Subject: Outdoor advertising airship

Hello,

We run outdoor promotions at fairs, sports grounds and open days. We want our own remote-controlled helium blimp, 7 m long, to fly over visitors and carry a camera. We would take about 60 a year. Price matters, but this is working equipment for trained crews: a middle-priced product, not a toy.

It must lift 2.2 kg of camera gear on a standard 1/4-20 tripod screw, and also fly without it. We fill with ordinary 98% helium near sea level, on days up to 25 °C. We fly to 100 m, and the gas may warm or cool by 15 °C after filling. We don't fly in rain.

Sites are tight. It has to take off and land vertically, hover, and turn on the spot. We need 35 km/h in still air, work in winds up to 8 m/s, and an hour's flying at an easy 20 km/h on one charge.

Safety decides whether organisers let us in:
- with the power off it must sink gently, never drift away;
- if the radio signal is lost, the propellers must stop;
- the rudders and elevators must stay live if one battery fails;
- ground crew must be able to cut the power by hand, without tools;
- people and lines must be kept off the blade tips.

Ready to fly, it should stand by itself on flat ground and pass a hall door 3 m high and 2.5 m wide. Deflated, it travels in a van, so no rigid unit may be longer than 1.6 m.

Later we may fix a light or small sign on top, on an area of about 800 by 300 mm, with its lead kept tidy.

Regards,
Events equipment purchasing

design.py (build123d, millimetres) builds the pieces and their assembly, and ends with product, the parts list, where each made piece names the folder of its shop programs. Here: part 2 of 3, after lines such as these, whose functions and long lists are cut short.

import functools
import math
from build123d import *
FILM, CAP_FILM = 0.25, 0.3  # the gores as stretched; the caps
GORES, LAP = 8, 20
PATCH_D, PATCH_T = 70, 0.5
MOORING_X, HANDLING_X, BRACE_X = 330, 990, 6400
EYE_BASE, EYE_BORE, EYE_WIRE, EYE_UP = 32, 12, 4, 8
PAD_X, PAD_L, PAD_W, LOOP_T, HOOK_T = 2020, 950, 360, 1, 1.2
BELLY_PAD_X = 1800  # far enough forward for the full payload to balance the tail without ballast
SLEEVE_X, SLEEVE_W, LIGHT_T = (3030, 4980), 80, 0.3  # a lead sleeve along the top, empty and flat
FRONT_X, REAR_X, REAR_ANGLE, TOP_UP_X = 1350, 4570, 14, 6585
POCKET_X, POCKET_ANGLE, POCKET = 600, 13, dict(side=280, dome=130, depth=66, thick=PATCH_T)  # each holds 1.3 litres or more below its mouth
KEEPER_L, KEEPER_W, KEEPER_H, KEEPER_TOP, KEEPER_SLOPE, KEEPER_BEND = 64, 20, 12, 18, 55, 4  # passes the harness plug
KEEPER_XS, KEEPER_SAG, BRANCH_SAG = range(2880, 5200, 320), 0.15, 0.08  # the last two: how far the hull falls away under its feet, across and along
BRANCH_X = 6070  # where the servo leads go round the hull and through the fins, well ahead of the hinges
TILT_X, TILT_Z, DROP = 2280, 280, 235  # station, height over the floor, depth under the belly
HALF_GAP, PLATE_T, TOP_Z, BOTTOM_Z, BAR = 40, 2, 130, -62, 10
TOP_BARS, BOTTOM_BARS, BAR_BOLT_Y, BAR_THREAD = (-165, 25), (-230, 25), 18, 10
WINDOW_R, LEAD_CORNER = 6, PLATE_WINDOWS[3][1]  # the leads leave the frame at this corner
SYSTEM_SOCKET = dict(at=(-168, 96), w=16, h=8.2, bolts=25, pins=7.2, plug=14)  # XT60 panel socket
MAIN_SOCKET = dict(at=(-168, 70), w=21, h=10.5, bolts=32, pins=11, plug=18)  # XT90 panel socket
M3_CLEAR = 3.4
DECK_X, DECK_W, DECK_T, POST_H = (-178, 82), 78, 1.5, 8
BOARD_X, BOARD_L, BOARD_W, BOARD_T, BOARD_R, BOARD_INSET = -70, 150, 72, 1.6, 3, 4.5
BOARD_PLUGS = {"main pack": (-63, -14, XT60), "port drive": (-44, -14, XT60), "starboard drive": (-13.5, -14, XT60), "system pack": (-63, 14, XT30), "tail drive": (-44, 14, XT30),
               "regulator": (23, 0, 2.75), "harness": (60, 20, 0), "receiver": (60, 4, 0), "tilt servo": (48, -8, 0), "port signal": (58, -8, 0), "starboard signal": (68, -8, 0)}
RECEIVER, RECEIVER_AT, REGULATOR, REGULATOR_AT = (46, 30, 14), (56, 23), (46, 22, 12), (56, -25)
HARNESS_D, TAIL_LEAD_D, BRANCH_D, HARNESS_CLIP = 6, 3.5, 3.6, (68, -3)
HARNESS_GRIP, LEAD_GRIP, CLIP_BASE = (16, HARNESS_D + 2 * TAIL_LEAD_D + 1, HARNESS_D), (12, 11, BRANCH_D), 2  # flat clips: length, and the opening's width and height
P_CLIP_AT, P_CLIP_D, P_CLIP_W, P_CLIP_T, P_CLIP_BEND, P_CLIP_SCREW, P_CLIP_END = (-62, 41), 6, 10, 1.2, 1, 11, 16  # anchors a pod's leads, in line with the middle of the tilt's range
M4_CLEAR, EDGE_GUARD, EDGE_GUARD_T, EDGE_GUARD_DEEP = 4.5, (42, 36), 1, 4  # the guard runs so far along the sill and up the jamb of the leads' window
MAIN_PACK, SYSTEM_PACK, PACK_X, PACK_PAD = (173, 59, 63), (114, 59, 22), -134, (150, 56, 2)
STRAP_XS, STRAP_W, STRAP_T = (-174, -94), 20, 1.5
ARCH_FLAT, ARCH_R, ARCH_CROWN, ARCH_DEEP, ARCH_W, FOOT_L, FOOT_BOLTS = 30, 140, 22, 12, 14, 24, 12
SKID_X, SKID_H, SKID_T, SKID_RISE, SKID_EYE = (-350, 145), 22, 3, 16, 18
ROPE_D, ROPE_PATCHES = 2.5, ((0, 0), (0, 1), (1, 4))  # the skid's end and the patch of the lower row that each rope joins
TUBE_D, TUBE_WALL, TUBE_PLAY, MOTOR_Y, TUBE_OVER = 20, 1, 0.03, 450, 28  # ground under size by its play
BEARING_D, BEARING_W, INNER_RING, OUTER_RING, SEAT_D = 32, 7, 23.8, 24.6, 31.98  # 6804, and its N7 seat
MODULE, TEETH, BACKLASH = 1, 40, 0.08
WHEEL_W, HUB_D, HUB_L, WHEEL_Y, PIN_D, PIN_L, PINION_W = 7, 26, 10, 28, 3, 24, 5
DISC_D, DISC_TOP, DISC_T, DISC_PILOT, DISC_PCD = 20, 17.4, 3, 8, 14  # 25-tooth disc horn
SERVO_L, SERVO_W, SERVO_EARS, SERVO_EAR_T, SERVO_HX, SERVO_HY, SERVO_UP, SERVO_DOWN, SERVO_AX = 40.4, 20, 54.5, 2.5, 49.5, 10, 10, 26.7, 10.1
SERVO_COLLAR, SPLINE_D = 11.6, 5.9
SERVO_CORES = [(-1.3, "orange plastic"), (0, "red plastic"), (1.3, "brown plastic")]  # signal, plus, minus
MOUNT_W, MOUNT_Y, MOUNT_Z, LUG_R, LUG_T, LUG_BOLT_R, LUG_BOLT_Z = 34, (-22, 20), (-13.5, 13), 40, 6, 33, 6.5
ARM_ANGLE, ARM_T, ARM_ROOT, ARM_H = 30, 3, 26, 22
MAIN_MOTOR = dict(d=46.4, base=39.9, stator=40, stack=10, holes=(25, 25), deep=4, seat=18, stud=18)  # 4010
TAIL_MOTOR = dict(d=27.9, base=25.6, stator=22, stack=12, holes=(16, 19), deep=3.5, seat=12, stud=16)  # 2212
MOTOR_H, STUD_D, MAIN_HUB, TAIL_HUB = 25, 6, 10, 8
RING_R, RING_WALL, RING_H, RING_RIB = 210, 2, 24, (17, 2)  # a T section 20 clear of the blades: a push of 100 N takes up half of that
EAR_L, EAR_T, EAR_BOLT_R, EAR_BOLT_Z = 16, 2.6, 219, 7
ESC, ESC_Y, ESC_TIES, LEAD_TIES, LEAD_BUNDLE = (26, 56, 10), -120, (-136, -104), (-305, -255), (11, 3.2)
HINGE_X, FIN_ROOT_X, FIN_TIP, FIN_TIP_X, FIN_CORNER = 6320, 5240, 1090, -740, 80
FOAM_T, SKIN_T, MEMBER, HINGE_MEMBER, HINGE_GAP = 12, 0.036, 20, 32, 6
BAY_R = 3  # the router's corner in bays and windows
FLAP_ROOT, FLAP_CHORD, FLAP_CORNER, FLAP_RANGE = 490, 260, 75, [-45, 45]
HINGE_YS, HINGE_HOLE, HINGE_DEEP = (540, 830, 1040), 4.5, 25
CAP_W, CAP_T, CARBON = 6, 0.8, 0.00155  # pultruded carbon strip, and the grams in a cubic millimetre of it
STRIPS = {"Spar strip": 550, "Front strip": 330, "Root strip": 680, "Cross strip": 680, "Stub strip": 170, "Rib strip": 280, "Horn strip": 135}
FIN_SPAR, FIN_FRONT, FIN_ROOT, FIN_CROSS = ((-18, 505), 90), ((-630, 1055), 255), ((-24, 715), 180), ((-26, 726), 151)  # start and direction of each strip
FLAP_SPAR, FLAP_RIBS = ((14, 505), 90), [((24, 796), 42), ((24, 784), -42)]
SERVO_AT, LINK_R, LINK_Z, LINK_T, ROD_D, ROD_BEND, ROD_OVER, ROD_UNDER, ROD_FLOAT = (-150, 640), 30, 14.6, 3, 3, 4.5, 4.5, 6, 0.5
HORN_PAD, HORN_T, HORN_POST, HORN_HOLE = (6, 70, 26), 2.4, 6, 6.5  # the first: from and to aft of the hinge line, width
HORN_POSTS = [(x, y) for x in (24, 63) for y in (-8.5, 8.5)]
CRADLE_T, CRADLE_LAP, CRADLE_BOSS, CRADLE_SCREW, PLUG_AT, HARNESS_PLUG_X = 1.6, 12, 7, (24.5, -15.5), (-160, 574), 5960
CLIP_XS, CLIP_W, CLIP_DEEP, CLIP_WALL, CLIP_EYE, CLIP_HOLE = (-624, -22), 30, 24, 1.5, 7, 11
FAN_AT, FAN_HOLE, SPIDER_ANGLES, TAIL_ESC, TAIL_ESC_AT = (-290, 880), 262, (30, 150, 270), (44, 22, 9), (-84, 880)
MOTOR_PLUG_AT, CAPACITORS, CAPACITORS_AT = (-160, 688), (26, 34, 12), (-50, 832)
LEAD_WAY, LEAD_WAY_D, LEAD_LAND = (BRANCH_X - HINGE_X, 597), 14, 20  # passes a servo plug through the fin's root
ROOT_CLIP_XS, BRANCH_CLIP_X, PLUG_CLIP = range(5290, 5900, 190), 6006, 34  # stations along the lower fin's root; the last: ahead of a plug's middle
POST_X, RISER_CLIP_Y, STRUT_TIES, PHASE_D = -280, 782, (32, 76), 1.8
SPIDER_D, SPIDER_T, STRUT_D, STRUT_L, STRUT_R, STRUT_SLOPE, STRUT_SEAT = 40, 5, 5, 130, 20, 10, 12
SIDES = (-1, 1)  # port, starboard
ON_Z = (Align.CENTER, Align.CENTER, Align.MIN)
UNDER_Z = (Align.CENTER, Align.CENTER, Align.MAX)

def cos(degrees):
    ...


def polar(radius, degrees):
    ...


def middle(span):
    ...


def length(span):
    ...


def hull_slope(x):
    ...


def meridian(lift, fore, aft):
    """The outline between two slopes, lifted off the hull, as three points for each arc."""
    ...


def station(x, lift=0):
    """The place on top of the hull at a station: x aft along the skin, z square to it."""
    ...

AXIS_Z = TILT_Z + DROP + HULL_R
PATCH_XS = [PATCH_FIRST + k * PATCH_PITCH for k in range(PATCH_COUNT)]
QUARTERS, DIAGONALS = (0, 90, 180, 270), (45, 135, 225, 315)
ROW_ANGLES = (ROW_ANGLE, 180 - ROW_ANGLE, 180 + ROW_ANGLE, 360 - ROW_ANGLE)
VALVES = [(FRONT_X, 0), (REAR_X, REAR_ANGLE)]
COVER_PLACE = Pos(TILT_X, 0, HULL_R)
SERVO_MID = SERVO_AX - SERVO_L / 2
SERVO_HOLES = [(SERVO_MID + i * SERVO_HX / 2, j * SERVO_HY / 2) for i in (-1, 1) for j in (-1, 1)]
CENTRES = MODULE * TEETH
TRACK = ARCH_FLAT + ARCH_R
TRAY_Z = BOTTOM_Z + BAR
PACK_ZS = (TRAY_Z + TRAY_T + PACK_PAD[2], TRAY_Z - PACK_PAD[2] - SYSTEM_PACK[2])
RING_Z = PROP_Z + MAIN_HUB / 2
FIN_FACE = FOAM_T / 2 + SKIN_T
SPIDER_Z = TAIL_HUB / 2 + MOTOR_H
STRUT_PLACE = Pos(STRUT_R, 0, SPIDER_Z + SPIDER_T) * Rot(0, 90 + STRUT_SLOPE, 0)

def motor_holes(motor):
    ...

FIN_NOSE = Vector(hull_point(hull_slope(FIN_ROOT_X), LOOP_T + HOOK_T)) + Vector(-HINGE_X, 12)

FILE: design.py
FIN_SWEEP = math.degrees(math.atan2(FIN_TIP - FIN_NOSE.Y, FIN_TIP_X - FIN_NOSE.X))


def fin_root(lift):
    return [[(x - HINGE_X, r) for x, r in arc] for arc in meridian(LOOP_T + HOOK_T + lift, hull_slope(FIN_ROOT_X), hull_slope(HINGE_X + 20))]


def fin_outline():
    root = fin_root(0)
    with BuildSketch() as outline:
        with BuildLine():
            for arc in root:
                ThreePointArc(*arc)
            Polyline(root[-1][-1], (root[-1][-1][0], FIN_TIP), (FIN_TIP_X, FIN_TIP), FIN_NOSE, root[0][0])
        make_face()
        split(bisect_by=Plane.YZ.offset(-HINGE_GAP / 2), keep=Keep.BOTTOM)
        fillet(outline.vertices().group_by(Axis.Y)[-1].sort_by(Axis.X)[0], FIN_CORNER)
    return outline.sketch


def flap_outline():
    with BuildSketch() as outline:
        with Locations((HINGE_GAP / 2, FLAP_ROOT)):
            Rectangle(FLAP_CHORD, FIN_TIP - FLAP_ROOT, align=(Align.MIN, Align.MIN))
        fillet(outline.vertices().group_by(Axis.X)[-1], FLAP_CORNER)
    return outline.sketch


def strip_place(strip):
    return Pos(*strip[0]) * Rot(0, 0, strip[1])


SERVO_WINDOW = (SERVO_EARS + 2.5, 2 * SERVO_DOWN - 2)


def fin_openings(motor):
    with BuildSketch() as openings:
        with Locations((SERVO_AT[0] + SERVO_MID, SERVO_AT[1] - 2.5)):
            RectangleRounded(*SERVO_WINDOW, BAY_R)
        with Locations(LEAD_WAY):
            Circle(LEAD_WAY_D / 2)
        if motor:
            with Locations(FAN_AT):
                Circle(FAN_HOLE / 2)
    return openings.sketch


def rounded_bay(bay):
    with BuildSketch() as rounded:
        add(bay)
        offset(amount=-BAY_R)
        offset(amount=BAY_R)
    return rounded.face()


def fin_bays(motor):
    """The open bays between a fin's rim, its ribs and the lands for servo, plugs, clips and motor."""
    root = fin_root(MEMBER)
    with BuildSketch() as bays:
        with BuildLine():
            for arc in root:
                ThreePointArc(*arc)
            Polyline(root[-1][-1], (root[-1][-1][0], FIN_TIP - MEMBER), (root[0][0][0], FIN_TIP - MEMBER), root[0][0])
        make_face()
        with Locations(Pos(FIN_NOSE) * Rot(0, 0, FIN_SWEEP) * Pos(0, -MEMBER)):
            Rectangle(2 * FIN_TIP, FIN_TIP, align=(Align.CENTER, Align.MIN), mode=Mode.SUBTRACT)
        with Locations((-HINGE_GAP / 2, FIN_TIP)):
            Rectangle(2 * HINGE_MEMBER, 2 * FIN_TIP, mode=Mode.SUBTRACT)
        with Locations(*map(strip_place, (FIN_FRONT, FIN_ROOT, FIN_CROSS))):
            Rectangle(2 * FIN_TIP, MEMBER, mode=Mode.SUBTRACT)
        with Locations((SERVO_AT[0] + SERVO_MID, FIN_ROOT[0][1])):
            Rectangle(SERVO_WINDOW[0] + 2 * CRADLE_LAP + 6, FIN_TIP / 2, align=(Align.CENTER, Align.MAX), mode=Mode.SUBTRACT)
        with Locations((LEAD_WAY[0] - LEAD_LAND, LEAD_WAY[1] + LEAD_LAND)):
            Rectangle(4 * LEAD_LAND, FIN_TIP / 2, align=(Align.MIN, Align.MAX), mode=Mode.SUBTRACT)
        if motor:
            with Locations((POST_X, FIN_ROOT[0][1])):
                Rectangle(MEMBER, FIN_TIP / 2, align=(Align.CENTER, Align.MAX), mode=Mode.SUBTRACT)
            with Locations((CAPACITORS_AT[0], FAN_AT[1])):
                Rectangle(CAPACITORS[0] + 6, FAN_AT[1] - FIN_ROOT[0][1], align=(Align.CENTER, Align.MAX), mode=Mode.SUBTRACT)
            with Locations(FAN_AT):
                Rectangle(-FAN_AT[0], MEMBER, align=(Align.MIN, Align.CENTER), mode=Mode.SUBTRACT)
                Circle(FAN_HOLE / 2 + MEMBER + 6, mode=Mode.SUBTRACT)
            with Locations((FAN_AT[0], FIN_ROOT[0][1])):
                Rectangle(4 * MEMBER, FIN_TIP, align=(Align.CENTER, Align.MIN), mode=Mode.SUBTRACT)
    return [rounded_bay(bay) for bay in bays.faces() if bay.area > 2000]


def foam_frame(outline, bays, side, posts=()):
    with BuildPart() as frame:
        extrude(outline, amount=FOAM_T / 2, both=True)
        extrude(bays, amount=FOAM_T, both=True, mode=Mode.SUBTRACT)
        with Locations(*[Pos(side * HINGE_GAP / 2, y, 0) * Rot(0, 90 * side, 0) for y in HINGE_YS]):
            Cylinder(HINGE_HOLE / 2, HINGE_DEEP, align=ON_Z, mode=Mode.SUBTRACT)
        for post in posts:
            with Locations(post):
                Hole(HORN_HOLE / 2)
    return frame.part


def make_fin_frame():
    return foam_frame(fin_outline(), fin_bays(False) + fin_openings(False).faces(), -1)


def make_motor_fin_frame():
    return foam_frame(fin_outline(), fin_bays(True) + fin_openings(True).faces(), -1)


HORN_Y = SERVO_AT[1] + LINK_Z + LINK_T / 2
HORN_RIB = ((FLAP_SPAR[0][0] + CAP_W / 2 + 1, HORN_Y), 0)  # from the spar to a slanting rib
HORN_HOLES = [(x, HORN_Y + y) for x, y in HORN_POSTS]


def make_flap_frame():
    with BuildSketch() as bays:
        add(flap_outline())
        offset(amount=-MEMBER + 4)
        with Locations((HINGE_GAP / 2, FIN_TIP)):
            Rectangle(2 * HINGE_MEMBER, 2 * FIN_TIP, mode=Mode.SUBTRACT)
        with Locations(*map(strip_place, FLAP_RIBS)):
            Rectangle(FIN_TIP, MEMBER - 4, mode=Mode.SUBTRACT)
        with Locations(strip_place(HORN_RIB)):
            Rectangle(STRIPS["Horn strip"] + MEMBER / 2, MEMBER - 4, align=(Align.MIN, Align.CENTER), mode=Mode.SUBTRACT)
        with Locations((0, HORN_Y)):
            RectangleRounded(2 * HORN_PAD[1] + 12, HORN_PAD[2] + 12, 6, mode=Mode.SUBTRACT)
    return foam_frame(flap_outline(), [rounded_bay(bay) for bay in bays.faces()], 1, HORN_HOLES)


def fin_skin(motor):
    with BuildPart() as skin:
        extrude(fin_outline(), amount=SKIN_T, dir=(0, 0, 1))
        extrude(fin_openings(motor), amount=1, both=True, mode=Mode.SUBTRACT)
    return skin.part


def make_fin_skin():
    return fin_skin(False)


def make_motor_fin_skin():
    return fin_skin(True)


def make_flap_skin():
    with BuildPart() as skin:
        extrude(flap_outline(), amount=SKIN_T)
        with Locations(*HORN_HOLES):
            Hole(HORN_HOLE / 2)
    return skin.part


def stiffener(long):
    with BuildPart() as strip:
        Box(long, CAP_W, CAP_T, align=(Align.MIN, Align.CENTER, Align.CENTER))
    return strip.part


CRADLE_SCREWS = [Pos(SERVO_MID + side * CRADLE_SCREW[0], -FIN_FACE, CRADLE_SCREW[1]) * Rot(90, 0, 0) for side in (-1, 1)]


def cradle_flange(lift):
    with BuildSketch(Plane.XZ.offset(lift)) as flange:
        with Locations((SERVO_MID, 0)):
            Rectangle(SERVO_WINDOW[0] + 2 * CRADLE_LAP, SERVO_DOWN + CRADLE_LAP + 2, align=(Align.CENTER, Align.MAX))
        fillet(flange.vertices(), 4)
    return flange.sketch


def make_servo_cradle():
    """Drawn about the servo's shaft: a flange for the fin's face, and two posts for the ears."""
    with BuildPart() as cradle:
        extrude(cradle_flange(FIN_FACE), amount=CRADLE_T)
        with Locations((SERVO_MID, 0, 0)):
            Box(SERVO_WINDOW[0] - 1.4, SERVO_W, 11, align=UNDER_Z)
            Box(SERVO_L + 0.5, 2 * SERVO_W, SERVO_DOWN + 0.5, align=UNDER_Z, mode=Mode.SUBTRACT)
        with Locations((SERVO_AX, 0, -SERVO_DOWN - 0.5)):
            Box(16, 2 * SERVO_W, 7, align=ON_Z, mode=Mode.SUBTRACT)  # way for the lead
        with Locations(*SERVO_HOLES):
            Cylinder(1.15, 9, align=UNDER_Z, mode=Mode.SUBTRACT)
        with Locations(*CRADLE_SCREWS):
            Cylinder(1.6, 3 * CRADLE_T, mode=Mode.SUBTRACT)
    return cradle.part


def make_cradle_seat():
    """Glued to the fin's far face; its bosses reach through the window, so that the cradle unscrews with its servo."""
    with BuildPart() as seat:
        extrude(cradle_flange(-FIN_FACE - CRADLE_T), amount=CRADLE_T)
        with Locations((SERVO_MID, 0, 0)):
            Box(SERVO_WINDOW[0] - 0.4, 2 * SERVO_W, 11.5, align=UNDER_Z, mode=Mode.SUBTRACT)
            Box(SERVO_L + 1, 2 * SERVO_W, SERVO_DOWN + 0.8, align=UNDER_Z, mode=Mode.SUBTRACT)
        with Locations(*CRADLE_SCREWS):
            Box(CRADLE_BOSS, CRADLE_BOSS, 2 * FIN_FACE, align=UNDER_Z)
            Cylinder(1.15, 10, align=UNDER_Z, mode=Mode.SUBTRACT)
    return seat.part


def horn_pad(side):
    """A plate on one face of the flap, grooved to bear on the spar and on the horn's rib."""
    with BuildPart() as pad:
        with BuildSketch(Plane.XY.offset(side * FIN_FACE)):
            with Locations((middle(HORN_PAD), 0)):
                RectangleRounded(length(HORN_PAD), HORN_PAD[2], 3)
        extrude(amount=side * HORN_T)
        with Locations((FLAP_SPAR[0][0], 0)):
            Box(CAP_W + 0.6, 2 * HORN_PAD[2], 2 * (FIN_FACE + CAP_T), mode=Mode.SUBTRACT)
            Box(HORN_PAD[1], CAP_W + 0.6, 2 * (FIN_FACE + CAP_T), align=(Align.MIN, Align.CENTER, Align.CENTER), mode=Mode.SUBTRACT)
    return pad.part


def make_horn_plate():
    """Backs the horn; its posts reach through the flap, so that the screws don't crush the foam."""
    with BuildPart() as plate:
        add(horn_pad(-1))
        with Locations(*[(x, y, FIN_FACE) for x, y in HORN_POSTS]):
            Cylinder(HORN_POST / 2, 2 * FIN_FACE, align=UNDER_Z)
            Cylinder(1.15, 9, align=UNDER_Z, mode=Mode.SUBTRACT)
    return plate.part


def make_flap_horn():
    """Its eye stands over the hinge line, as far out as the servo arm's."""
    with BuildPart() as horn:
        add(horn_pad(1))
        with Locations(*HORN_POSTS):
            Hole(1.6)
        with BuildSketch(Plane.XZ):
            Polygon((HORN_PAD[0] + 2, FIN_FACE + 2), (HORN_PAD[1] - 4, FIN_FACE + 2), (2.5, LINK_R + 4), (-4, LINK_R - 2.5), align=None)
            with Locations((0, LINK_R)):
                Circle(5)
                Circle(ROD_D / 2 + 0.15, mode=Mode.SUBTRACT)
        extrude(amount=LINK_T / 2, both=True)
    return horn.part


def make_pushrod():
    """A wire with an M3 leg for the servo's arm and one for the horn; drawn from the arm's eye."""
    top, low = LINK_T / 2 + ROD_OVER, -LINK_T / 2 - ROD_UNDER
    with BuildPart() as rod:
        with BuildLine():
            FilletPolyline((0, low), (0, top), (-SERVO_AT[0], top), (-SERVO_AT[0], low), radius=ROD_BEND)
        with BuildSketch(Plane.XZ.offset(-low)):
            Circle(ROD_D / 2)
        sweep()
    return rod.part


def make_rope_clip():
    """A saddle for the fin's tip, with an eye for the bracing ropes."""
    with BuildPart() as clip:
        with Locations((0, (2 - CLIP_DEEP) / 2)):
            Box(CLIP_W, CLIP_DEEP + 2, 2 * (FIN_FACE + CLIP_WALL))
        fillet(clip.edges().filter_by(Axis.Z).group_by(Axis.Y)[0], 4)
        with Locations((0, -CLIP_DEEP)):
            Box(2 * CLIP_W, 2 * CLIP_DEEP, 2 * FIN_FACE + 0.1, mode=Mode.SUBTRACT)
        with Locations((0, -CLIP_DEEP / 2)):
            Hole(CLIP_HOLE / 2)
        with BuildSketch():
            with Locations((0, CLIP_EYE + 1)):
                Circle(CLIP_EYE + 0.5)
                Circle(CLIP_EYE / 2, mode=Mode.SUBTRACT)
            Polygon((-11, 1), (11, 1), (6, 4.2), (-6, 4.2), align=None)
        extrude(amount=2, both=True)
    return clip.part


def make_spider_hub():
    """Drawn in place over the middle of the opening."""
    with BuildPart() as hub:
        with Locations((0, 0, SPIDER_Z)):
            Cylinder(SPIDER_D / 2, SPIDER_T, align=ON_Z)
        with Locations(*[Rot(0, 0, a) * STRUT_PLACE for a in SPIDER_ANGLES]):
            with Locations((0, 0, -4)):
                Cylinder(STRUT_D / 2 + 2, STRUT_SEAT + 4, align=ON_Z)
            Cylinder(STRUT_D / 2 + 0.1, 2 * STRUT_SEAT, align=ON_Z, mode=Mode.SUBTRACT)
        Hole(3.5)  # clears the shaft's end
        with Locations(*motor_holes(TAIL_MOTOR)):
            Hole(M3_CLEAR / 2)
    return hub.part


def make_spider_strut():
    with BuildPart() as strut:
        Cylinder(STRUT_D / 2, STRUT_L, align=ON_Z)
    return strut.part


def make_spider_foot():
    """Drawn in place on the rim of the opening, on +x."""
    with BuildPart() as foot:
        with BuildSketch(Plane.XY.offset(FIN_FACE)):
            with Locations((FAN_HOLE / 2 + 13, 0)):
                RectangleRounded(22, 28, 4)
        extrude(amount=CRADLE_T)
        with Locations((FAN_HOLE / 2 + 13, 0, FIN_FACE)):
            Box(15, STRUT_D + 4, 11.5, align=ON_Z)
        fillet(foot.edges().filter_by(Axis.X).group_by(Axis.Z)[-1], 3)
        with Locations(STRUT_PLACE):
            Cylinder(STRUT_D / 2 + 0.1, STRUT_L, align=ON_Z, mode=Mode.SUBTRACT)
    return foot.part


# ---------------------------------------------------------------- bought parts

def motor_base(motor):
    with BuildPart() as base:
        with BuildSketch():
            Circle(motor["base"] / 2)
            with PolarLocations(motor["base"] / 2, 4, 45):
                Circle(motor["base"] * 0.17, mode=Mode.SUBTRACT)
        extrude(amount=motor["deep"])
        Cylinder(motor["stator"] * 0.2, MOTOR_H - 3, align=ON_Z)  # bearing tube
        with Locations(*motor_holes(motor)):
            Hole(1.5)
        Hole(motor["stator"] * 0.1 + 0.1)
    return base.part


def motor_windings(motor):
    with BuildPart() as stator:
        with Locations((0, 0, (motor["deep"] + MOTOR_H - 2.6) / 2)):
            Cylinder(motor["stator"] / 2, motor["stack"])
            Cylinder(motor["stator"] / 2 - 1, MOTOR_H - 3.4 - motor["deep"])
            Cylinder(motor["stator"] * 0.2, MOTOR_H, mode=Mode.SUBTRACT)
            with PolarLocations(motor["stator"] * 0.42, 12):
                Box(motor["stator"] * 0.3, motor["stator"] * 0.04, MOTOR_H, mode=Mode.SUBTRACT)
    return stator.part


def motor_bell(motor):
    stator, seat = motor["stator"], motor["seat"]
    with BuildPart() as bell:
        with BuildSketch(Plane.XY.offset(motor["deep"] + 0.5)):
            Circle(motor["d"] / 2)
            Circle(stator / 2 + 0.25, mode=Mode.SUBTRACT)
        extrude(amount=MOTOR_H - motor["deep"] - 1.5)
        with BuildSketch(Plane.XY.offset(MOTOR_H - 2.5)):
            Circle(motor["d"] / 2)
            with PolarLocations((seat + stator) / 4 + 0.3, 6, 30):
                RectangleRounded((stator - seat) / 2 - 0.6, stator * 0.22, stator * 0.04, mode=Mode.SUBTRACT)
        extrude(amount=1.5)
        with Locations((0, 0, MOTOR_H)):
            Cylinder(seat / 2, 2.5, align=UNDER_Z)
            Cylinder(stator * 0.1, MOTOR_H - 0.5, align=UNDER_Z)
            Cylinder(STUD_D / 2, motor["stud"], align=ON_Z)
        chamfer(bell.edges().group_by(Axis.Z)[-1], 0.6)
    return bell.part


def propeller(sections, blades, hub_d, hub_h):
    with BuildPart() as blade:
        for radius, chord, thick, angle in sections:
            with BuildSketch(Plane.YZ.offset(radius)):
                with Locations((0, hub_h / 2)):
                    Polygon((-chord / 2, 0), (0, -0.3 * thick), (0.35 * chord, -0.25 * thick), (chord / 2, 0), (0.3 * chord, 0.7 * thick), (-0.1 * chord, 0.55 * thick), align=None, rotation=angle)
        loft()
    with BuildPart() as screw:
        Cylinder(hub_d / 2, hub_h, align=ON_Z)
        with PolarLocations(0, blades):
            add(blade.part)
        Hole(STUD_D / 2 + 0.05)
    return screw.part


def make_servo_case():
    with BuildPart() as case:
        with Locations((SERVO_MID, 0, -SERVO_DOWN)):
            Box(SERVO_L, SERVO_W, SERVO_UP + SERVO_DOWN, align=ON_Z)
        fillet(case.edges().filter_by(Axis.Z), 1)
        with BuildSketch():
            with Locations((SERVO_MID, 0)):
                RectangleRounded(SERVO_EARS, SERVO_W, 1.6)
            with Locations(*SERVO_HOLES):
                Circle(1.6, mode=Mode.SUBTRACT)  # with their eyelets
        extrude(amount=SERVO_EAR_T)
        Cylinder(6.5, SERVO_COLLAR, align=ON_Z)
        with Locations((-8, 0)):
            Cylinder(5, SERVO_COLLAR, align=ON_Z)
        with Locations((0, 0, SERVO_COLLAR)):
            Cylinder(SPLINE_D / 2 + 0.05, 6, align=UNDER_Z, mode=Mode.SUBTRACT)
    return case.part


def make_tilt_servo_output():
    """The splined shaft with its aluminium disc horn."""
    with BuildPart() as output:
        with Locations((0, 0, DISC_TOP)):
            Cylinder(SPLINE_D / 2, DISC_TOP - SERVO_COLLAR + 5.9, align=UNDER_Z)
            Cylinder(4.5, DISC_TOP - SERVO_COLLAR - 0.1, align=UNDER_Z)
            Cylinder(DISC_D / 2, DISC_T, align=UNDER_Z)
            Cylinder(DISC_PILOT / 2 - 0.03, 2, align=ON_Z)
        with PolarLocations(DISC_PCD / 2, 4):
            Hole(1.5)
    return output.part


def make_flap_servo_output():
    """The splined shaft with its single arm."""
    with BuildPart() as output:
        with Locations((0, 0, LINK_Z + LINK_T)):
            Cylinder(SPLINE_D / 2, LINK_Z + LINK_T - SERVO_COLLAR + 5.9, align=UNDER_Z)
            Cylinder(4.2, LINK_Z + LINK_T - SERVO_COLLAR - 0.1, align=UNDER_Z)
            Cylinder(2.7, 1.5, align=ON_Z)
        with BuildSketch(Plane.XY.offset(LINK_Z)):
            SlotCenterPoint((0, -LINK_R / 2), (0, 0), 7.5)
            with Locations((0, -LINK_R)):
                Circle(ROD_D / 2 + 0.05, mode=Mode.SUBTRACT)
        extrude(amount=LINK_T)
    return output.part


def hinge_half(side):
    """Half of a pinned nylon hinge point: the fork with its pin, or the tongue."""
    with BuildPart() as half:
        with Locations(Pos(side * (HINGE_GAP / 2 - 0.3), 0, 0) * Rot(0, 90 * side, 0)):
            Cylinder(HINGE_HOLE / 2 - 0.05, HINGE_DEEP - 1, align=ON_Z)
        with BuildSketch(Plane.XZ):
            Circle(2)
            Polygon((0, -1.2), (side * 3.5, -1.2), (side * 3.5, 1.2), (0, 1.2), align=None)
        extrude(amount=1.8 if side < 0 else 0.7, both=True)
        if side < 0:
            Box(5, 1.6, 6, mode=Mode.SUBTRACT)
        Cylinder(0.6 if side < 0 else 0.65, 3.6, rotation=(90, 0, 0), mode=Mode.ADD if side < 0 else Mode.SUBTRACT)
    return half.part


def block(size, corner):
    """A pack, controller or radio in its case or sleeve."""
    with BuildPart() as case:
        Box(*size, align=ON_Z)
        fillet(case.edges().filter_by(Axis.X if size[0] > size[1] else Axis.Y), corner)
    return case.part


def plug_pair(size):
    """A keyed plug in its socket, with the catch on top."""
    with BuildPart() as pair:
        Box(*size, align=ON_Z)
        with Locations((size[0] / 4, 0, size[2])):
            Box(size[0] / 2, size[1], 1, align=UNDER_Z, mode=Mode.SUBTRACT)
        with Locations((0, 0, size[2] - 1)):
            Box(size[0] / 3, size[1] / 3, 2.5, align=ON_Z)
    return pair.part


def xt_outline(size, grow):
    with BuildSketch() as outline:
        Rectangle(size["w"] + 2 * grow, size["h"] + 2 * grow)
        chamfer(outline.vertices().group_by(Axis.X)[-1], 2.2)
    return outline.sketch


def xt_socket(size):
    with BuildPart() as socket:
        with BuildSketch():
            RectangleRounded(size["bolts"] + 9, 16, 3)
            with GridLocations(size["bolts"], 0, 2, 1):
                Circle(1.6, mode=Mode.SUBTRACT)
        extrude(amount=3)
        extrude(xt_outline(size, 0), amount=-12)
        extrude(xt_outline(size, -1).moved(Pos(0, 0, 3)), amount=-8, mode=Mode.SUBTRACT)
    return socket.part


def xt_plug(size):
    with BuildPart() as plug:
        extrude(xt_outline(size, 0), amount=size["plug"])
        extrude(xt_outline(size, -0.98), amount=-7.5)
    return plug.part


def make_battery_strap():
    """Hook-and-loop strap round both packs, through the tray's slots."""
    wide, top, low = MAIN_PACK[1] / 2, PACK_ZS[0] + MAIN_PACK[2] - TRAY_Z, PACK_ZS[1] - TRAY_Z
    with BuildPart() as strap:
        with BuildSketch(Plane.YZ):
            with BuildSketch() as inside:
                with Locations((0, middle((low, top)))):
                    RectangleRounded(2 * wide, top - low, 3)
            offset(amount=STRAP_T)
            add(inside.sketch, mode=Mode.SUBTRACT)
        extrude(amount=STRAP_W / 2, both=True)
    return strap.part


def cable_tie(wide, high, d=TUBE_D):
    """Drawn closed round a tube or rod and what lies on it."""
    r = d / 2
    touch = polar(r, math.degrees(math.atan2(r + high, wide / 2) - math.acos(r / math.hypot(wide / 2, r + high)))) if wide < d else \
        polar(r, math.degrees(math.atan2(r, wide / 2) - math.acos(r / math.hypot(wide / 2, r))))
    corners = [touch] + [(wide / 2, r)] * (wide >= d) + [(wide / 2, r + high)]
    with BuildPart() as tie:
        with BuildSketch(Plane.XZ):
            with BuildSketch() as inside:
                with BuildLine():
                    Polyline(*corners, *[(-x, z) for x, z in reversed(corners)])
                    ThreePointArc((-touch[0], touch[1]), (0, -r), touch)
                make_face()
            offset(amount=1)
            add(inside.sketch, mode=Mode.SUBTRACT)
        extrude(amount=1.8, both=True)
        with Locations((0, 0, -r - 0.5)):
            Box(5, 6, 4, align=UNDER_Z)
    return tie.part


def sleeve(outside, bore, high):
    with BuildPart() as ring:
        Cylinder(outside / 2, high, align=ON_Z)
        Hole(bore / 2)
    return ring.part


def make_wheel_pin():
    """ISO 8752, drawn as fitted."""
    with BuildPart() as pin:
        Cylinder(PIN_D / 2, PIN_L, align=ON_Z)
        chamfer(pin.edges().filter_by(GeomType.CIRCLE), 0.3)
        Hole(PIN_D / 2 - 0.6)
        Box(PIN_D, 0.36, 3 * PIN_L, align=(Align.MIN, Align.CENTER, Align.CENTER), mode=Mode.SUBTRACT)
    return pin.part


@functools.cache
def screw(long, d=3, head=5.5, key=2.5):
    """ISO 4762, M3 unless told otherwise."""
    with BuildPart() as bolt:
        Cylinder(head / 2, d, align=ON_Z)
        Cylinder(d / 2, long, align=UNDER_Z)
        chamfer(bolt.edges().group_by(Axis.Z)[0] + bolt.edges().group_by(Axis.Z)[-1], d / 10)
        with BuildSketch(Plane.XY.offset(d)):
            RegularPolygon(key / 2, 6, major_radius=False)
        extrude(amount=-0.55 * d, mode=Mode.SUBTRACT)
    return bolt.part


def make_tapping_screw():
    with BuildPart() as bolt:
        with BuildSketch(Plane.XZ):
            Polygon((0, -9.5), (0.3, -9.5), (1.45, -7.2), (1.45, 0), (2.75, 0), (2.75, 1.4), (1.8, 2.4), (0, 2.4), align=None)
        revolve(axis=Axis.Z)
        with Locations(Pos(0, 0, 2.4), Pos(0, 0, 2.4) * Rot(0, 0, 90)):
            Box(3, 0.7, 2.4, mode=Mode.SUBTRACT)
    return bolt.part


def lock_nut(d, flats, hexagon, high):
    """ISO 10511."""
    with BuildPart() as nut:
        with BuildSketch():
            RegularPolygon(flats / 2, 6, major_radius=False)
        extrude(amount=hexagon)
        Cylinder(0.47 * flats, high, align=ON_Z)
        Hole(d / 2)
    return nut.part


def flat_clip(long, wide, high):
    """Grips leads side by side; they are pressed in through its slit."""
    with BuildPart() as clip:
        with BuildSketch():
            RectangleRounded(long, wide + 5, 2)
        extrude(amount=CLIP_BASE)
        with BuildSketch(Plane.YZ):
            with Locations((0, CLIP_BASE + high / 2)):
                RectangleRounded(wide + 2.4, high + 2.4, 2.2)
                RectangleRounded(wide, high, 1, mode=Mode.SUBTRACT)
                Rectangle(high / 2, high, align=(Align.CENTER, Align.MIN), mode=Mode.SUBTRACT)
        extrude(amount=long / 4, both=True)
    return clip.part


P_CLIP_AXIS, P_CLIP_TOP = P_CLIP_T + P_CLIP_D / 2, 2 * P_CLIP_T + 0.2


def make_p_clip():
    """Drawn closed round leads that run along y."""
    loop, bend, leg = (P_CLIP_D + P_CLIP_T) / 2, P_CLIP_BEND + P_CLIP_T / 2, P_CLIP_TOP - P_CLIP_T / 2
    fall = math.degrees(math.asin((P_CLIP_AXIS - leg - bend) / (loop + bend)))
    knee = (loop + bend) * cos(fall)
    with BuildPart() as band:
        with BuildLine(Plane.XZ) as centre_line:
            Line((P_CLIP_END, P_CLIP_T / 2), (0, P_CLIP_T / 2))
            CenterArc((0, P_CLIP_AXIS), loop, -90, -270 - fall)
            CenterArc((knee, leg + bend), bend, 180 - fall, 90 + fall)
            Line((knee, leg), (P_CLIP_END, leg))
        with BuildSketch(Plane((P_CLIP_END, 0, P_CLIP_T / 2), x_dir=(0, 1, 0), z_dir=(-1, 0, 0))):
            Rectangle(P_CLIP_W, P_CLIP_T)
        sweep(path=centre_line.line)
        with Locations((P_CLIP_SCREW, 0)):
            Cylinder(2.2, P_CLIP_W, mode=Mode.SUBTRACT)
        fillet(band.edges().filter_by(Axis.Z).group_by(Axis.X)[-1], 0.4 * P_CLIP_W)
    return band.part


def make_edge_guard():
    """Rubber channel on a side plate's window, drawn round the window's corner."""
    with BuildPart() as guard:
        for grow, half, mode in ((EDGE_GUARD_DEEP, PLATE_T / 2 + EDGE_GUARD_T, Mode.ADD), (-EDGE_GUARD_T, PLATE_T + EDGE_GUARD_T, Mode.SUBTRACT)):
            with BuildSketch():
                with Locations((grow, -grow)):
                    RectangleRounded(2 * EDGE_GUARD[0], 2 * EDGE_GUARD[1], WINDOW_R + grow, align=(Align.MAX, Align.MIN))
            extrude(amount=half, both=True, mode=mode)
        with BuildSketch():  # the plate's groove
            Rectangle(6 * EDGE_GUARD[0], 6 * EDGE_GUARD[1])
            RectangleRounded(2 * EDGE_GUARD[0], 2 * EDGE_GUARD[1], WINDOW_R, align=(Align.MAX, Align.MIN), mode=Mode.SUBTRACT)
        extrude(amount=PLATE_T / 2, both=True, mode=Mode.SUBTRACT)
        Box(2 * EDGE_GUARD[0], 2 * EDGE_GUARD[1], 4 * PLATE_T, mode=Mode.INTERSECT)
    return guard.part


def make_tube_plug():
    """Its four ribs are drawn as fitted."""
    bore = TUBE_D / 2 - TUBE_WALL
    with BuildPart() as plug:
        Cylinder(TUBE_D / 2, 3, align=ON_Z)
        fillet(plug.edges().group_by(Axis.Z)[-1], 1.2)
        Cylinder(bore - 1.2, 11, align=UNDER_Z)
        with Locations(*[(0, 0, -2.4 * k) for k in range(1, 5)]):
            Cylinder(bore + 0.04, 0.9, align=ON_Z)
        Cylinder(bore - 2.4, 11, align=UNDER_Z, mode=Mode.SUBTRACT)
    return plug.part


# ---------------------------------------------------------------- places

HULL = Pos(0, 0, AXIS_Z)
GONDOLA = Pos(TILT_X, 0, TILT_Z)
OUTWARD = {side: Rot(-90 * side, 0, 0) for side in SIDES}
UPRIGHT, FLIP = Rot(90, 0, 0), Rot(180, 0, 0)
PODS = [GONDOLA * Pos(0, side * MOTOR_Y, 0) * Rot(0, -90, 0) * Rot(0, 0, 90 - 90 * side) for side in SIDES]
POSTS = [pod * Pos(0, -RING_R - EAR_L / 2, 0) for pod in PODS]
GUARD_ANGLES = (ARM_ANGLE, 180 - ARM_ANGLE, 270)
EARS = [pod * Rot(0, 0, a) * Pos(EAR_BOLT_R, 0, RING_Z + k * EAR_BOLT_Z) * UPRIGHT for pod in PODS for a in GUARD_ANGLES for k in (-1, 1)]
HOUSINGS = [GONDOLA * Pos(0, side * (HALF_GAP + PLATE_T), 0) * OUTWARD[side] for side in SIDES]
COLLARS = [housing * Pos(0, 0, BEARING_W) * Rot(0, 0, 180) for housing in HOUSINGS]

SOCKET_SIZES = (SYSTEM_SOCKET, MAIN_SOCKET)
SOCKETS = [GONDOLA * Pos(size["at"][0], side * (HALF_GAP + PLATE_T), size["at"][1]) * OUTWARD[side] for side, size in zip(SIDES, SOCKET_SIZES)]
SOCKET_BOLTS = [socket * Pos(k * size["bolts"] / 2, 0, 0) for socket, size in zip(SOCKETS, SOCKET_SIZES) for k in (-1, 1)]
P_CLIPS = [GONDOLA * Pos(P_CLIP_AT[0], side * (HALF_GAP + PLATE_T), P_CLIP_AT[1]) * OUTWARD[side] for side in SIDES]
TILT_SERVO = GONDOLA * Pos(0, HALF_GAP + PLATE_T + SERVO_EAR_T, CENTRES) * UPRIGHT  # put in from outside, so that its lead needn't pass the plate
PINION = TILT_SERVO * Rot(0, 0, 180 / TEETH)
FEET = [GONDOLA * Pos(x + k * FOOT_BOLTS / 2, side * TRACK, SKID_H / 2 - TILT_Z) * OUTWARD[side] for side in SIDES for x in BOTTOM_BARS for k in (-1, 1)]
TUB = HULL * FLIP * COVER_PLACE
DECK = GONDOLA * Pos(0, 0, TOP_Z - BAR) * FLIP
BOARD = DECK * Pos(BOARD_X, 0, POST_H)
FIN_NAMES = ("upper rudder", "port elevator", "starboard elevator", "lower rudder")
FIN_ANGLES = (0, 90, 270, 180)
FINS = [HULL * Rot(a, 0, 0) * Pos(HINGE_X, 0, 0) * UPRIGHT for a in FIN_ANGLES]
FIN_SERVOS = [fin * Pos(*SERVO_AT) * Rot(-90, 0, 0) for fin in FINS]
FAN = FINS[3] * Pos(*FAN_AT)
FAN_MOTOR = FAN * Pos(0, 0, SPIDER_Z) * FLIP
MOTOR_PLUG = FINS[3] * Pos(*MOTOR_PLUG_AT, FIN_FACE)
PLUG_CLIPS = [fin * Pos(PLUG_AT[0] - PLUG_CLIP, PLUG_AT[1], FIN_FACE) for fin in FINS]
MOTOR_CLIPS = [FINS[3] * Pos(POST_X, MOTOR_PLUG_AT[1] - 6, FIN_FACE), MOTOR_PLUG * Pos(-PLUG_CLIP, 0, 0), FINS[3] * Pos(CAPACITORS_AT[0], RISER_CLIP_Y, FIN_FACE) * Rot(0, 0, 90)]
WIRED_STRUT = FAN * Rot(0, 0, SPIDER_ANGLES[0]) * STRUT_PLACE * Rot(0, 0, -90) * UPRIGHT  # y along the strut, z away from the propeller
SKINS = [Pos(0, 0, FOAM_T / 2), Pos(0, 0, -FIN_FACE)]
CAPS = [Pos(0, 0, side * (FIN_FACE + CAP_T / 2)) for side in (1, -1)]


def on_hull(x, angle, lift=0):
    """A place on the skin; the diagonal gores lie one film deeper."""
    return HULL * Rot(angle, 0, 0) * station(x, lift - FILM * (22.5 < angle % 90 < 67.5))


def on_root(x, clear=0):
    """A place on the lower fin's face, on the foam along its root."""
    return HULL * FLIP * station(x, LOOP_T + HOOK_T + MEMBER / 2 + clear) * Pos(0, -FIN_FACE, 0) * UPRIGHT


HARNESS_PLUG, ROOT_CLIPS, BRANCH_CLIP = on_root(HARNESS_PLUG_X, 2), [on_root(x) for x in ROOT_CLIP_XS], on_root(BRANCH_CLIP_X)
PATCHES = [(x, a) for a in ROW_ANGLES for x in (*PATCH_XS, BRACE_X)] + [(HANDLING_X, 90), (HANDLING_X, 270), (MOORING_X, 0)]  # station and angle
POCKETS = [(POCKET_X, 180), (REAR_X, 180 - POCKET_ANGLE)]
KEEPERS = [(x, 180) for x in KEEPER_XS] + [(x + side * KEEPER_W * 0.6, 0) for x, side in zip(SLEEVE_X, SIDES)] + [(BRANCH_X, a) for a in DIAGONALS[:3]]


def point(place, x=0, y=0, z=0):
    return [round(v, 3) for v in (place * Pos(x, y, z)).position]


def way(place, x=0, y=0, z=1):
    return [round(v, 5) for v in ((place * Pos(x, y, z)).position - place.position).normalized()]


def copies(piece, first, last=None):
    return [f"{piece}-{k}" for k in range(first, (last or first) + 1)]


def nth(piece, k, count=1):
    """The k-th set of count copies, from 0."""
    return copies(piece, k * count + 1, (k + 1) * count)


def put(names, direction=None, travel=40, **words):
    step = {"put": [names] if isinstance(names, str) else names, **words}
    return {**step, "from": direction, "travel": travel} if direction else step


def cable(d, finish, *stops):
    """A cable through (body, point) stops; at each it heads from the stop before to the one after."""
    spots = [Vector(p) for _, p in stops]
    legs = [(b - a).normalized() / (b - a).length for a, b in zip(spots, spots[1:])]
    heads = [legs[0], *(a + b for a, b in zip(legs, legs[1:])), legs[-1]]
    return {"d": d, "finish": finish, "through": [[body, p, [round(v, 4) for v in head.normalized()]] for (body, p), head in zip(stops, heads)]}


def path(place, *spots, body="frame"):
    return [(body, point(place, *spot)) for spot in spots]


def from_board(plug, pole, along=0):
    """Down out of a plug on the board; pole is -1 for its red lead and 1 for its black one."""
    x, y, plus = BOARD_PLUGS[plug]
    return path(BOARD, (x + along, y - pole * plus, BOARD_T), (x + along, y - pole * plus, BOARD_T + 22))


def over_hull(x, angle, lift, aside=0):
    return "frame", point(on_hull(x, angle, lift), y=aside)


def ropes():
    eye = lambda x, diagonal: over_hull(x, ROW_ANGLES[DIAGONALS.index(diagonal)], PATCH_T + EYE_UP + 1)
    skid_eye = lambda end, side: path(GONDOLA, (SKID_X[end], side * (TRACK + SKID_T / 2), SKID_H / 2 + SKID_RISE - TILT_Z))
    # A polyester cord is spliced taut across each pair of skid eyes: it takes the ropes' outward pull, 14 N, off the legs, which then give 2 mm at 3 MPa.
    lines = [cable(ROPE_D, "white plastic", *skid_eye(end, -1), *skid_eye(end, 1)) for end in (0, 1)]
    for side, angle in zip(SIDES, (135, 225)):  # three a side carry the gondola and draw it against its pad
        lines += [cable(ROPE_D, "white plastic", *skid_eye(end, side), eye(PATCH_XS[k], angle)) for end, k in ROPE_PATCHES]
    for fin, angle in zip(FINS, FIN_ANGLES):  # four brace each fin
        for clip, x in zip(CLIP_XS, (PATCH_XS[-1], BRACE_X)):
            for side in SIDES:
                start, end = path(fin, (clip, FIN_TIP + CLIP_EYE + 1, side * 2), (clip, FIN_TIP + CLIP_EYE - 3, side * 14)), eye(x, (angle + side * 45) % 360)
                taut = Vector(start[1][1]) + (Vector(end[1]) - Vector(start[1][1])).normalized() * 15
                lines.append(cable(2, "white plastic", *start, ("frame", point(Pos(taut))), end))
    return lines


POLES = ((-1, "red rubber"), (1, "black rubber"))


def gondola_wiring():
    wires = []
    pack_z = (PACK_ZS[1] + SYSTEM_PACK[2] / 2, PACK_ZS[0] + 45)
    for side, size, plug, d, pack, z in zip(SIDES, SOCKET_SIZES, ("system pack", "main pack"), (3, 4), (SYSTEM_PACK, MAIN_PACK), pack_z):
        nose, wall, high = PACK_X - pack[0] / 2, HALF_GAP + PLATE_T, size["at"][1]
        for k, colour in POLES:
            x, tail = size["at"][0] + k * size["pins"] / 2, wall + 3 + size["plug"]
            lead = [(nose, side * 12, z + 3 * k), (nose - 14, side * 14, z + 3 * k), (nose - 34, side * 36, z + 10 + 3 * k), (nose - 26, side * 74, z + 30 + 3 * k)] if side > 0 else \
                   [(nose, side * 12, z + 3 * k), (nose - 9, side * 20, z - 6 + 3 * k), (nose - 6, side * 48, z - 8 + 3 * k), (nose + 6, side * 72, z + 40 + 3 * k)]
            wires.append(cable(d, colour, *path(GONDOLA, *lead, (x - 6, side * (tail + 35), high - 26), (x, side * (tail + 17), high - 1), (x, side * tail, high))))
            inside = path(GONDOLA, (x, side * (wall - 12), high), (x, side * 7, high), (-160 + 3 * k, -side * 12, high - 26), (-127, side * 14 - 3 * k, 45))
            wires.append(cable(d, colour, *inside, *from_board(plug, k)[::-1]))
    for side, pod, name in zip(SIDES, PODS, ("port", "starboard")):
        for k, d, colour, plug in ((-1, 3, "red rubber", "drive"), (1, 3, "black rubber", "drive"), (0, 2, "orange plastic", "signal")):
            r, s, x = TUBE_D / 2 + 1.7, 3.4 * k, BOARD_X + BOARD_PLUGS[f"{name} {plug}"][0]
            lane, out, high = P_CLIP_AT[0] + 1.5 * k, HALF_GAP + PLATE_T + P_CLIP_AXIS + 2 * (k == 0), P_CLIP_AT[1]
            start = from_board(f"{name} {plug}", k)
            # The run inside the frame stands still and stays ahead of the gears; it leaves over the edge guard, into the clamp.
            if k:
                inside = [(x + 12, 13 + s + 2 * side, 72), (lane - 6, -14, 68)] if side < 0 else [(x + 9, 20 + s, 78)]
            else:
                inside = [(x - 12, 6, 78), (-46, -12, 74)] if side < 0 else [(x - 12, 9, 80), (-44, 18, 80)]
            to_clamp = path(GONDOLA, *inside, (lane, side * (out - 14), 70 + 2 * (k == 0)), (lane, side * (out - 1), 58), (lane, side * out, high + 6), (lane, side * out, high - 6))
            loop = path(GONDOLA, (lane, side * (out + 10), -4), (lane + 8, side * (out + 34), -32 + s), (lane + 28, side * (out + 58), -20 + s))  # slack for the whole tilt
            along = path(pod, (side * s, LEAD_TIES[0] - 22, r + 5), *[(side * s, y + end, r) for y in LEAD_TIES for end in (-3, 3)], (side * (14 + s * 0.6), -RING_R - EAR_L - 4, r + 4 - s * 0.8),
                         (side * (15 + s * 0.6), -RING_R + 4, r + 4 - s * 0.8), (side * s, ESC_Y - ESC[1] / 2 - 16, r + 3), (side * s, ESC_Y - ESC[1] / 2, r + 3), body="tilt")
            wires.append(cable(d, colour, *start, *to_clamp, *loop, *along))
        for k in (-1, 0, 1):
            wires.append(cable(2.5, "black rubber", *path(pod, (3 * k, ESC_Y + ESC[1] / 2, 15), (3 * k, -55, 14), (3 * k, -MAIN_MOTOR["base"] / 2, MOUNT_Z[1] + 2), body="tilt")))
    lead_y = HALF_GAP + PLATE_T + SERVO_EAR_T + SERVO_DOWN - 4
    for s, colour in SERVO_CORES:
        round_guard = [(-32, 16 + s, 77), (-46, 28, 77 + s), (-51, 42, 77 + s), (-38, 58, 72 + s), (4, lead_y + s, 62), (26, lead_y + s, 50), (20, lead_y + s, CENTRES + 1), (SERVO_AX, lead_y + s, CENTRES)]
        wires.append(cable(1.3, colour, *from_board("tilt servo", 0, 2 * s), *path(GONDOLA, *round_guard)))
    x, y = RECEIVER_AT
    wires.append(cable(1.3, "grey plastic", *from_board("receiver", 0), *path(DECK, (4, 10, 42), (x - 22, y, 32), (x - 16, y, DECK_T + RECEIVER[2]))))
    for aside in (-4, 4):  # aerials
        wires.append(cable(1.2, "grey plastic", *path(DECK, (x + RECEIVER[0] / 2, y + aside, 9), (x + 36, y + aside, 12), (x + 48, y + 2 * aside, 34), (x + 52 + 4 * aside, y + 4 * aside, 110))))
    x, y = REGULATOR_AT
    for end, colour in ((-1, "red rubber"), (0, "black rubber"), (1, "red rubber")):  # two feeds, two returns, two leads out
        for k in (-1, 1):
            across = path(DECK, (-28, -22 + 2 * k, 45 - 2 * end), (x - 30, y + 2 * k, 40 - 2 * end), (x + 14 * end - 3, y + 2 * k, 28), (x + 14 * end, y + 2 * k, DECK_T + REGULATOR[2]))
            wires.append(cable(2, colour, *from_board("regulator", k, 4.2 * end), *across))
    return wires


def through(clip, grip, aside=0):
    """Straight through a flat clip, along its x."""
    return path(clip, *[(end * grip[0] / 2, aside, CLIP_BASE + grip[2] / 2) for end in (-1, 1)])


def trunk(aside):
    """The harness's way from the deck's clip, round the cover, along the belly, and in clips along the lower fin's root."""
    (x, y), z, lift = HARNESS_CLIP, DECK_T + CLIP_BASE + HARNESS_D / 2, HARNESS_D / 2 + 1
    clip = path(DECK, (x - 38, y + aside, z + 34), (x - 18, y + aside, z + 6), (x - 4, y + aside, z), (x + 4, y + aside, z), (x + 40, aside, z + 2))
    rise = path(GONDOLA, (148, -aside, TOP_Z + 6), (184, -aside, DROP - 40), (260, -aside, DROP - 12))
    belly = [over_hull(BELLY_PAD_X + PAD_L - ahead, 180, lift + 2, aside) for ahead in (130, 0)] + [over_hull(x, 180, lift, aside) for x in (*KEEPER_XS, KEEPER_XS[-1] + 2 * KEEPER_W)]
    root = path(on_root(FIN_ROOT_X), (-10, -aside, lift + 2)) + [stop for place in ROOT_CLIPS for stop in through(place, HARNESS_GRIP, -aside)]
    return clip + rise + belly + root


def branch(k):
    """A servo's lead from the harness plug: round the hull ahead of the hinges, through the roots of the fins on its way, and by a clip into its plug."""
    (x, y), lane = LEAD_WAY, (-1, 1, 0, 0)[k] * BRANCH_D / 2
    round_hull = lambda *angles: [over_hull(BRANCH_X + lane, a, BRANCH_D) for a in angles]
    to_plug = through(PLUG_CLIPS[k], LEAD_GRIP) + path(FINS[k], (PLUG_AT[0] - 15, PLUG_AT[1], FIN_FACE + 3.5))
    if k == 3:
        return path(HARNESS_PLUG, (18, 4, 7), (46, 12, 10)) + path(FINS[3], (x, y + 16, FIN_FACE + 6), (x + 28, PLUG_AT[1] + 8, FIN_FACE + 4)) + to_plug
    aside = (0, BRANCH_D, -BRANCH_D)[k]
    start = path(HARNESS_PLUG, (18, aside, 4)) + through(BRANCH_CLIP, LEAD_GRIP, aside)
    if k == 2:
        return start + path(FINS[3], (x - 26, y - 4, 16), (x - 4, y - 18, 48)) + round_hull(*range(195, 260, 15)) + path(FINS[2], (x - 8, y - 10, -34), (x - 2, y, -6), (x + 1, y - 1, 7), (x + 20, y - 10, 18)) + to_plug
    to_port = path(FINS[3], (x - 22, y + 5 + aside, 18), (x - 2, y + lane, 7), (x + 1, y + lane, -6), (x + 8 + lane, y - 10, -34)) + round_hull(*range(165, 100, -15))
    if k == 0:
        to_port += path(FINS[1], (x, y - 10, 34), (x, y, 0), (x, y - 10, -34)) + round_hull(*range(75, 10, -15))
    return start + to_port + path(FINS[k], (x + 6, PLUG_AT[1] + 4, 48), (x + 26, PLUG_AT[1], 17)) + to_plug


def tail_wiring():
    wires = [cable(HARNESS_D, "black rubber", *from_board("harness", 0), *path(DECK, (9, 9, 50)), *trunk(0), *path(HARNESS_PLUG, (-18, 0, 5)))]
    top, (esc_x, esc_y), (bank_x, bank_y) = FIN_FACE + 3, TAIL_ESC_AT, CAPACITORS_AT
    clipped = lambda aside: through(MOTOR_CLIPS[0], LEAD_GRIP, aside) + through(MOTOR_CLIPS[1], LEAD_GRIP, aside)
    for k, colour in POLES:
        aside, lane = -k * (HARNESS_D + TAIL_LEAD_D) / 2, k * TAIL_LEAD_D / 2 - 1.5
        off_root = path(ROOT_CLIPS[-1], (44, 12 + 5 * k, 9 - 4 * k))
        wires.append(cable(TAIL_LEAD_D, colour, *from_board("tail drive", k), *path(DECK, (-96, 10 + aside, 44), (0, aside - 3, 47)), *trunk(aside), *off_root, *clipped(lane), *path(MOTOR_PLUG, (-12, 2.5 * k, 3))))
    for k, fin in enumerate(FINS):
        wires.append(cable(BRANCH_D, "black rubber", *branch(k)))
        for s, colour in SERVO_CORES:
            wires.append(cable(1.3, colour, *path(fin, (PLUG_AT[0] + 15, PLUG_AT[1] + s, top - 1), (PLUG_AT[0] + 52 - s, PLUG_AT[1] + 12 + s, top + 1), (PLUG_AT[0] + 46, SERVO_AT[1] - 26 - s, top + 7),
                                                  (SERVO_AT[0] + SERVO_AX + 5, SERVO_AT[1] - 22.7 - s, top - 1), (SERVO_AT[0] + SERVO_AX, SERVO_AT[1] - 22.7 - s, 0))))
    rise = lambda aside: path(MOTOR_PLUG, (44, 4 + aside, 3), (96 - aside, 46 + aside, 4)) + through(MOTOR_CLIPS[2], LEAD_GRIP, aside)
    to_controller = lambda s, wide: path(FINS[3], (bank_x + wide, esc_y - 11 + s, top), (bank_x - 9 + wide, esc_y - 1 + s, top), (esc_x + TAIL_ESC[0] / 2, esc_y + s, top))
    for k, colour in POLES:
        wires.append(cable(2.5, colour, *path(MOTOR_PLUG, (12, 2.5 * k, 3)), *rise(1.4 * k - 1.5), *path(FINS[3], (bank_x + 4 - 2 * k, bank_y - CAPACITORS[1] / 2, top))))
        wires.append(cable(2.5, colour, *path(FINS[3], (bank_x + 4 - 2 * k, bank_y + CAPACITORS[1] / 2, top)), *to_controller(-2 * k, 4 - 2 * k)))
    over_bank = path(FINS[3], *[(bank_x - 2, bank_y + end * CAPACITORS[1] / 2, top + CAPACITORS[2] - 1) for end in (-1, 1)])
    wires.append(cable(2, "orange plastic", *path(HARNESS_PLUG, (18, 6, 8), (34, 26, 8)), *path(MOTOR_CLIPS[0], (-26, -6, 8)), *clipped(3.5), *path(MOTOR_PLUG, (0, 8, 3)), *rise(3.5), *over_bank, *to_controller(6, 6)))
    for k in (-1, 0, 1):  # the phases, tied on top of a strut
        s, lie = k * PHASE_D, (STRUT_D + PHASE_D) / 2
        tied = path(WIRED_STRUT, (10 + s, STRUT_L - 4, lie + 6), (s, STRUT_L - 30, lie + 1), *[(s, y + end, lie) for y in STRUT_TIES[::-1] for end in (3, -3)], (9 + s, 16, 0), (8 + s, 3, -7), (7 + s, -7, -9))
        wires.append(cable(PHASE_D, "black rubber", *path(FINS[3], (esc_x - TAIL_ESC[0] / 2, esc_y + 3 * k, top), (esc_x - 42 + 2 * k, esc_y + 16, top + 3), (esc_x - 48 + 2 * k, esc_y + 52, top + 9)), *tied))
    return wires


def envelope_order():
    """Each gore gets its fittings while it lies flat, with the anvil right behind it. The last seam and the caps are welded over release paper."""
    inner, outer = copies("Inner gore", 1, 4), ["Valve gore-1", *copies("Outer gore", 1, 3)]
    benches = {name: [put(name)] for name in inner + outer}
    joins = [[inner[k], outer[(k + j) % 4], "weld"] for k in range(4) for j in (0, 1)] + [[cap, name, "weld"] for cap in ("Nose cap-1", "Tail cap-1") for name in inner + outer]

    def gore_at(angle):
        k = round(angle * GORES / 360) % GORES
        return (inner if k % 2 else outer)[k // 2]

    def weld_on(x, angle, *stack):
        for under, name in zip((gore_at(angle), *stack), stack):
            benches[gore_at(angle)].append(put(name, way(on_hull(x, angle)), 30))
            joins.append([name, under, "weld"])

    for n, spot in enumerate(PATCHES, 1):
        weld_on(*spot, f"Patch-{n}", f"Tie eye-{n}")
    for n, spot in enumerate(KEEPERS, 1):
        weld_on(*spot, f"Harness keeper-{n}")
    for n, end in enumerate(("Front", "Rear"), 1):
        weld_on(*VALVES[n - 1], f"{end} doubler-1", f"Valve body-{n}")
        weld_on(*POCKETS[n - 1], f"{end} pocket-1", f"Pocket zip-{n}")
    weld_on(TOP_UP_X, 0, "Valve patch-1", "Top-up valve-1")
    weld_on(middle(SLEEVE_X), 0, "Lead sleeve-1")
    steps = [{"group": name.lower(), "steps": bench} for name, bench in benches.items()] + [put([f"@{name.lower()}" for name in inner])]
    steps += [put(f"@{name.lower()}", way(Rot(angle, 0, 0)), 100) for name, angle in zip(outer, QUARTERS)] + [put("Nose cap-1", [-1, 0, 0], 100), put("Tail cap-1", [1, 0, 0], 100)]
    for n, (spot, end) in enumerate(zip(VALVES, ("Front", "Rear")), 1):
        steps += [put(name, way(on_hull(*spot)), 30) for name in (f"Valve seal-{n}", f"Valve cap-{n}", f"{end} valve flap-1")]
        joins.append([f"{end} valve flap-1", f"{end} doubler-1", "weld"])
    for name, angle in [("Gondola pad-1", 180), ("Top pad-1", 0), *zip(copies("Fin strip", 1, 4), FIN_ANGLES)]:  # stuck on to the taut hull
        steps.append(put(name, way(Rot(angle, 0, 0)), 30))
        joins.append([name, gore_at(angle), "glue"])
    return steps, joins


def fin_order(k):
    fin, motor = FINS[k], k == 3
    face, back, out, aft = way(fin), way(fin, z=-1), way(fin, 0, 1, 0), [1, 0, 0]
    frame, skins = ("Motor fin frame-1", copies("Motor fin skin", 1, 2)) if motor else (f"Fin frame-{k + 1}", nth("Fin skin", k, 2))
    one = lambda piece: f"{piece}-{k + 1}"
    steps, flap, joins = [put(frame)], [put(one("Flap frame"))], []

    def glue_on(into, name, under, direction):
        into.append(put(name, direction, 40))
        joins.append([name, under, "glue"])

    flap_skins = nth("Flap skin", k, 2)
    for j, side in enumerate((face, back)):
        glue_on(steps, skins[j], frame, side)
        glue_on(flap, flap_skins[j], one("Flap frame"), side)
        across = nth("Stub strip", j, 2) if motor else [nth("Cross strip", k, 2)[j]]
        for name in (nth("Spar strip", k, 2)[j], nth("Front strip", k, 2)[j], nth("Root strip", k, 2)[j], *across):
            glue_on(steps, name, skins[j], side)
        for name in (nth("Spar strip", 4 + k, 2)[j], nth("Horn strip", k, 2)[j], *nth("Rib strip", 2 * k + j, 2)):
            glue_on(flap, name, flap_skins[j], side)
    glue_on(flap, one("Horn plate"), flap_skins[1], back)
    glue_on(flap, one("Flap horn"), flap_skins[0], face)
    flap.append(put(nth("Horn screw", k, 4), face, 20))
    for fork, tongue in zip(nth("Hinge fork", k, 3), nth("Hinge tongue", k, 3)):
        flap.append(put([fork, tongue], [-1, 0, 0], 40))
        joins += [[fork, frame, "glue"], [tongue, one("Flap frame"), "glue"]]
    for clip in nth("Rope clip", k, 2):
        glue_on(steps, clip, frame, out)
    glue_on(steps, one("Servo plug"), skins[0], face)
    glue_on(steps, one("Lead clip"), skins[0], face)
    glue_on(steps, one("Cradle seat"), skins[1], back)
    servo = [put(one("Servo cradle")), put([one("Flap servo"), one("Flap servo output")], out, 50), put(nth("Servo screw", k, 4), out, 20)]
    steps += [{"group": f"servo {k + 1}", "steps": servo}, put(f"@servo {k + 1}", face, 40), put(nth("Cradle screw", k, 2), face, 20),
              {"group": f"flap {k + 1}", "steps": flap}, put(f"@flap {k + 1}", aft, 40), put(one("Pushrod"), out, 15), put(nth("Rod nut", k, 2), way(fin, 0, -1, 0), 8)]
    joins.append([one("Fin hook tape"), frame, "glue"])
    if motor:
        spider = [put("Spider hub-1")]
        for j, angle in enumerate(SPIDER_ANGLES):
            along = way(FAN * Rot(0, 0, angle) * STRUT_PLACE)
            glue_on(spider, f"Spider strut-{j + 1}", "Spider hub-1", along)
            glue_on(spider, f"Spider foot-{j + 1}", f"Spider strut-{j + 1}", along)
            joins.append([f"Spider foot-{j + 1}", skins[0], "glue"])
        spider += [put(["Tail motor base-1", "Tail motor windings-1", "Tail motor bell-1"], back), put(copies("Tail motor screw", 1, 4), face), put("Tail propeller-1", back), put("Propeller nut-1", back)]
        steps += [{"group": "spider", "steps": spider}, put("@spider", face, 60), put(copies("Strut tie", 1, 2), in_place="tied")]
        joins += [[tie, "Spider strut-1", "tie"] for tie in copies("Strut tie", 1, 2)]
        for name in ("Tail controller-1", "Capacitor pack-1", "Harness plug-1", "Motor plug-1", *copies("Harness clip", 2, 5), *copies("Lead clip", 5, 8)):
            glue_on(steps, name, skins[0], face)
    steps.append(put(one("Fin hook tape"), way(fin, 0, -1, 0), 30))
    return [{"group": FIN_NAMES[k], "steps": steps}, put(f"@{FIN_NAMES[k]}", out, 100)], joins
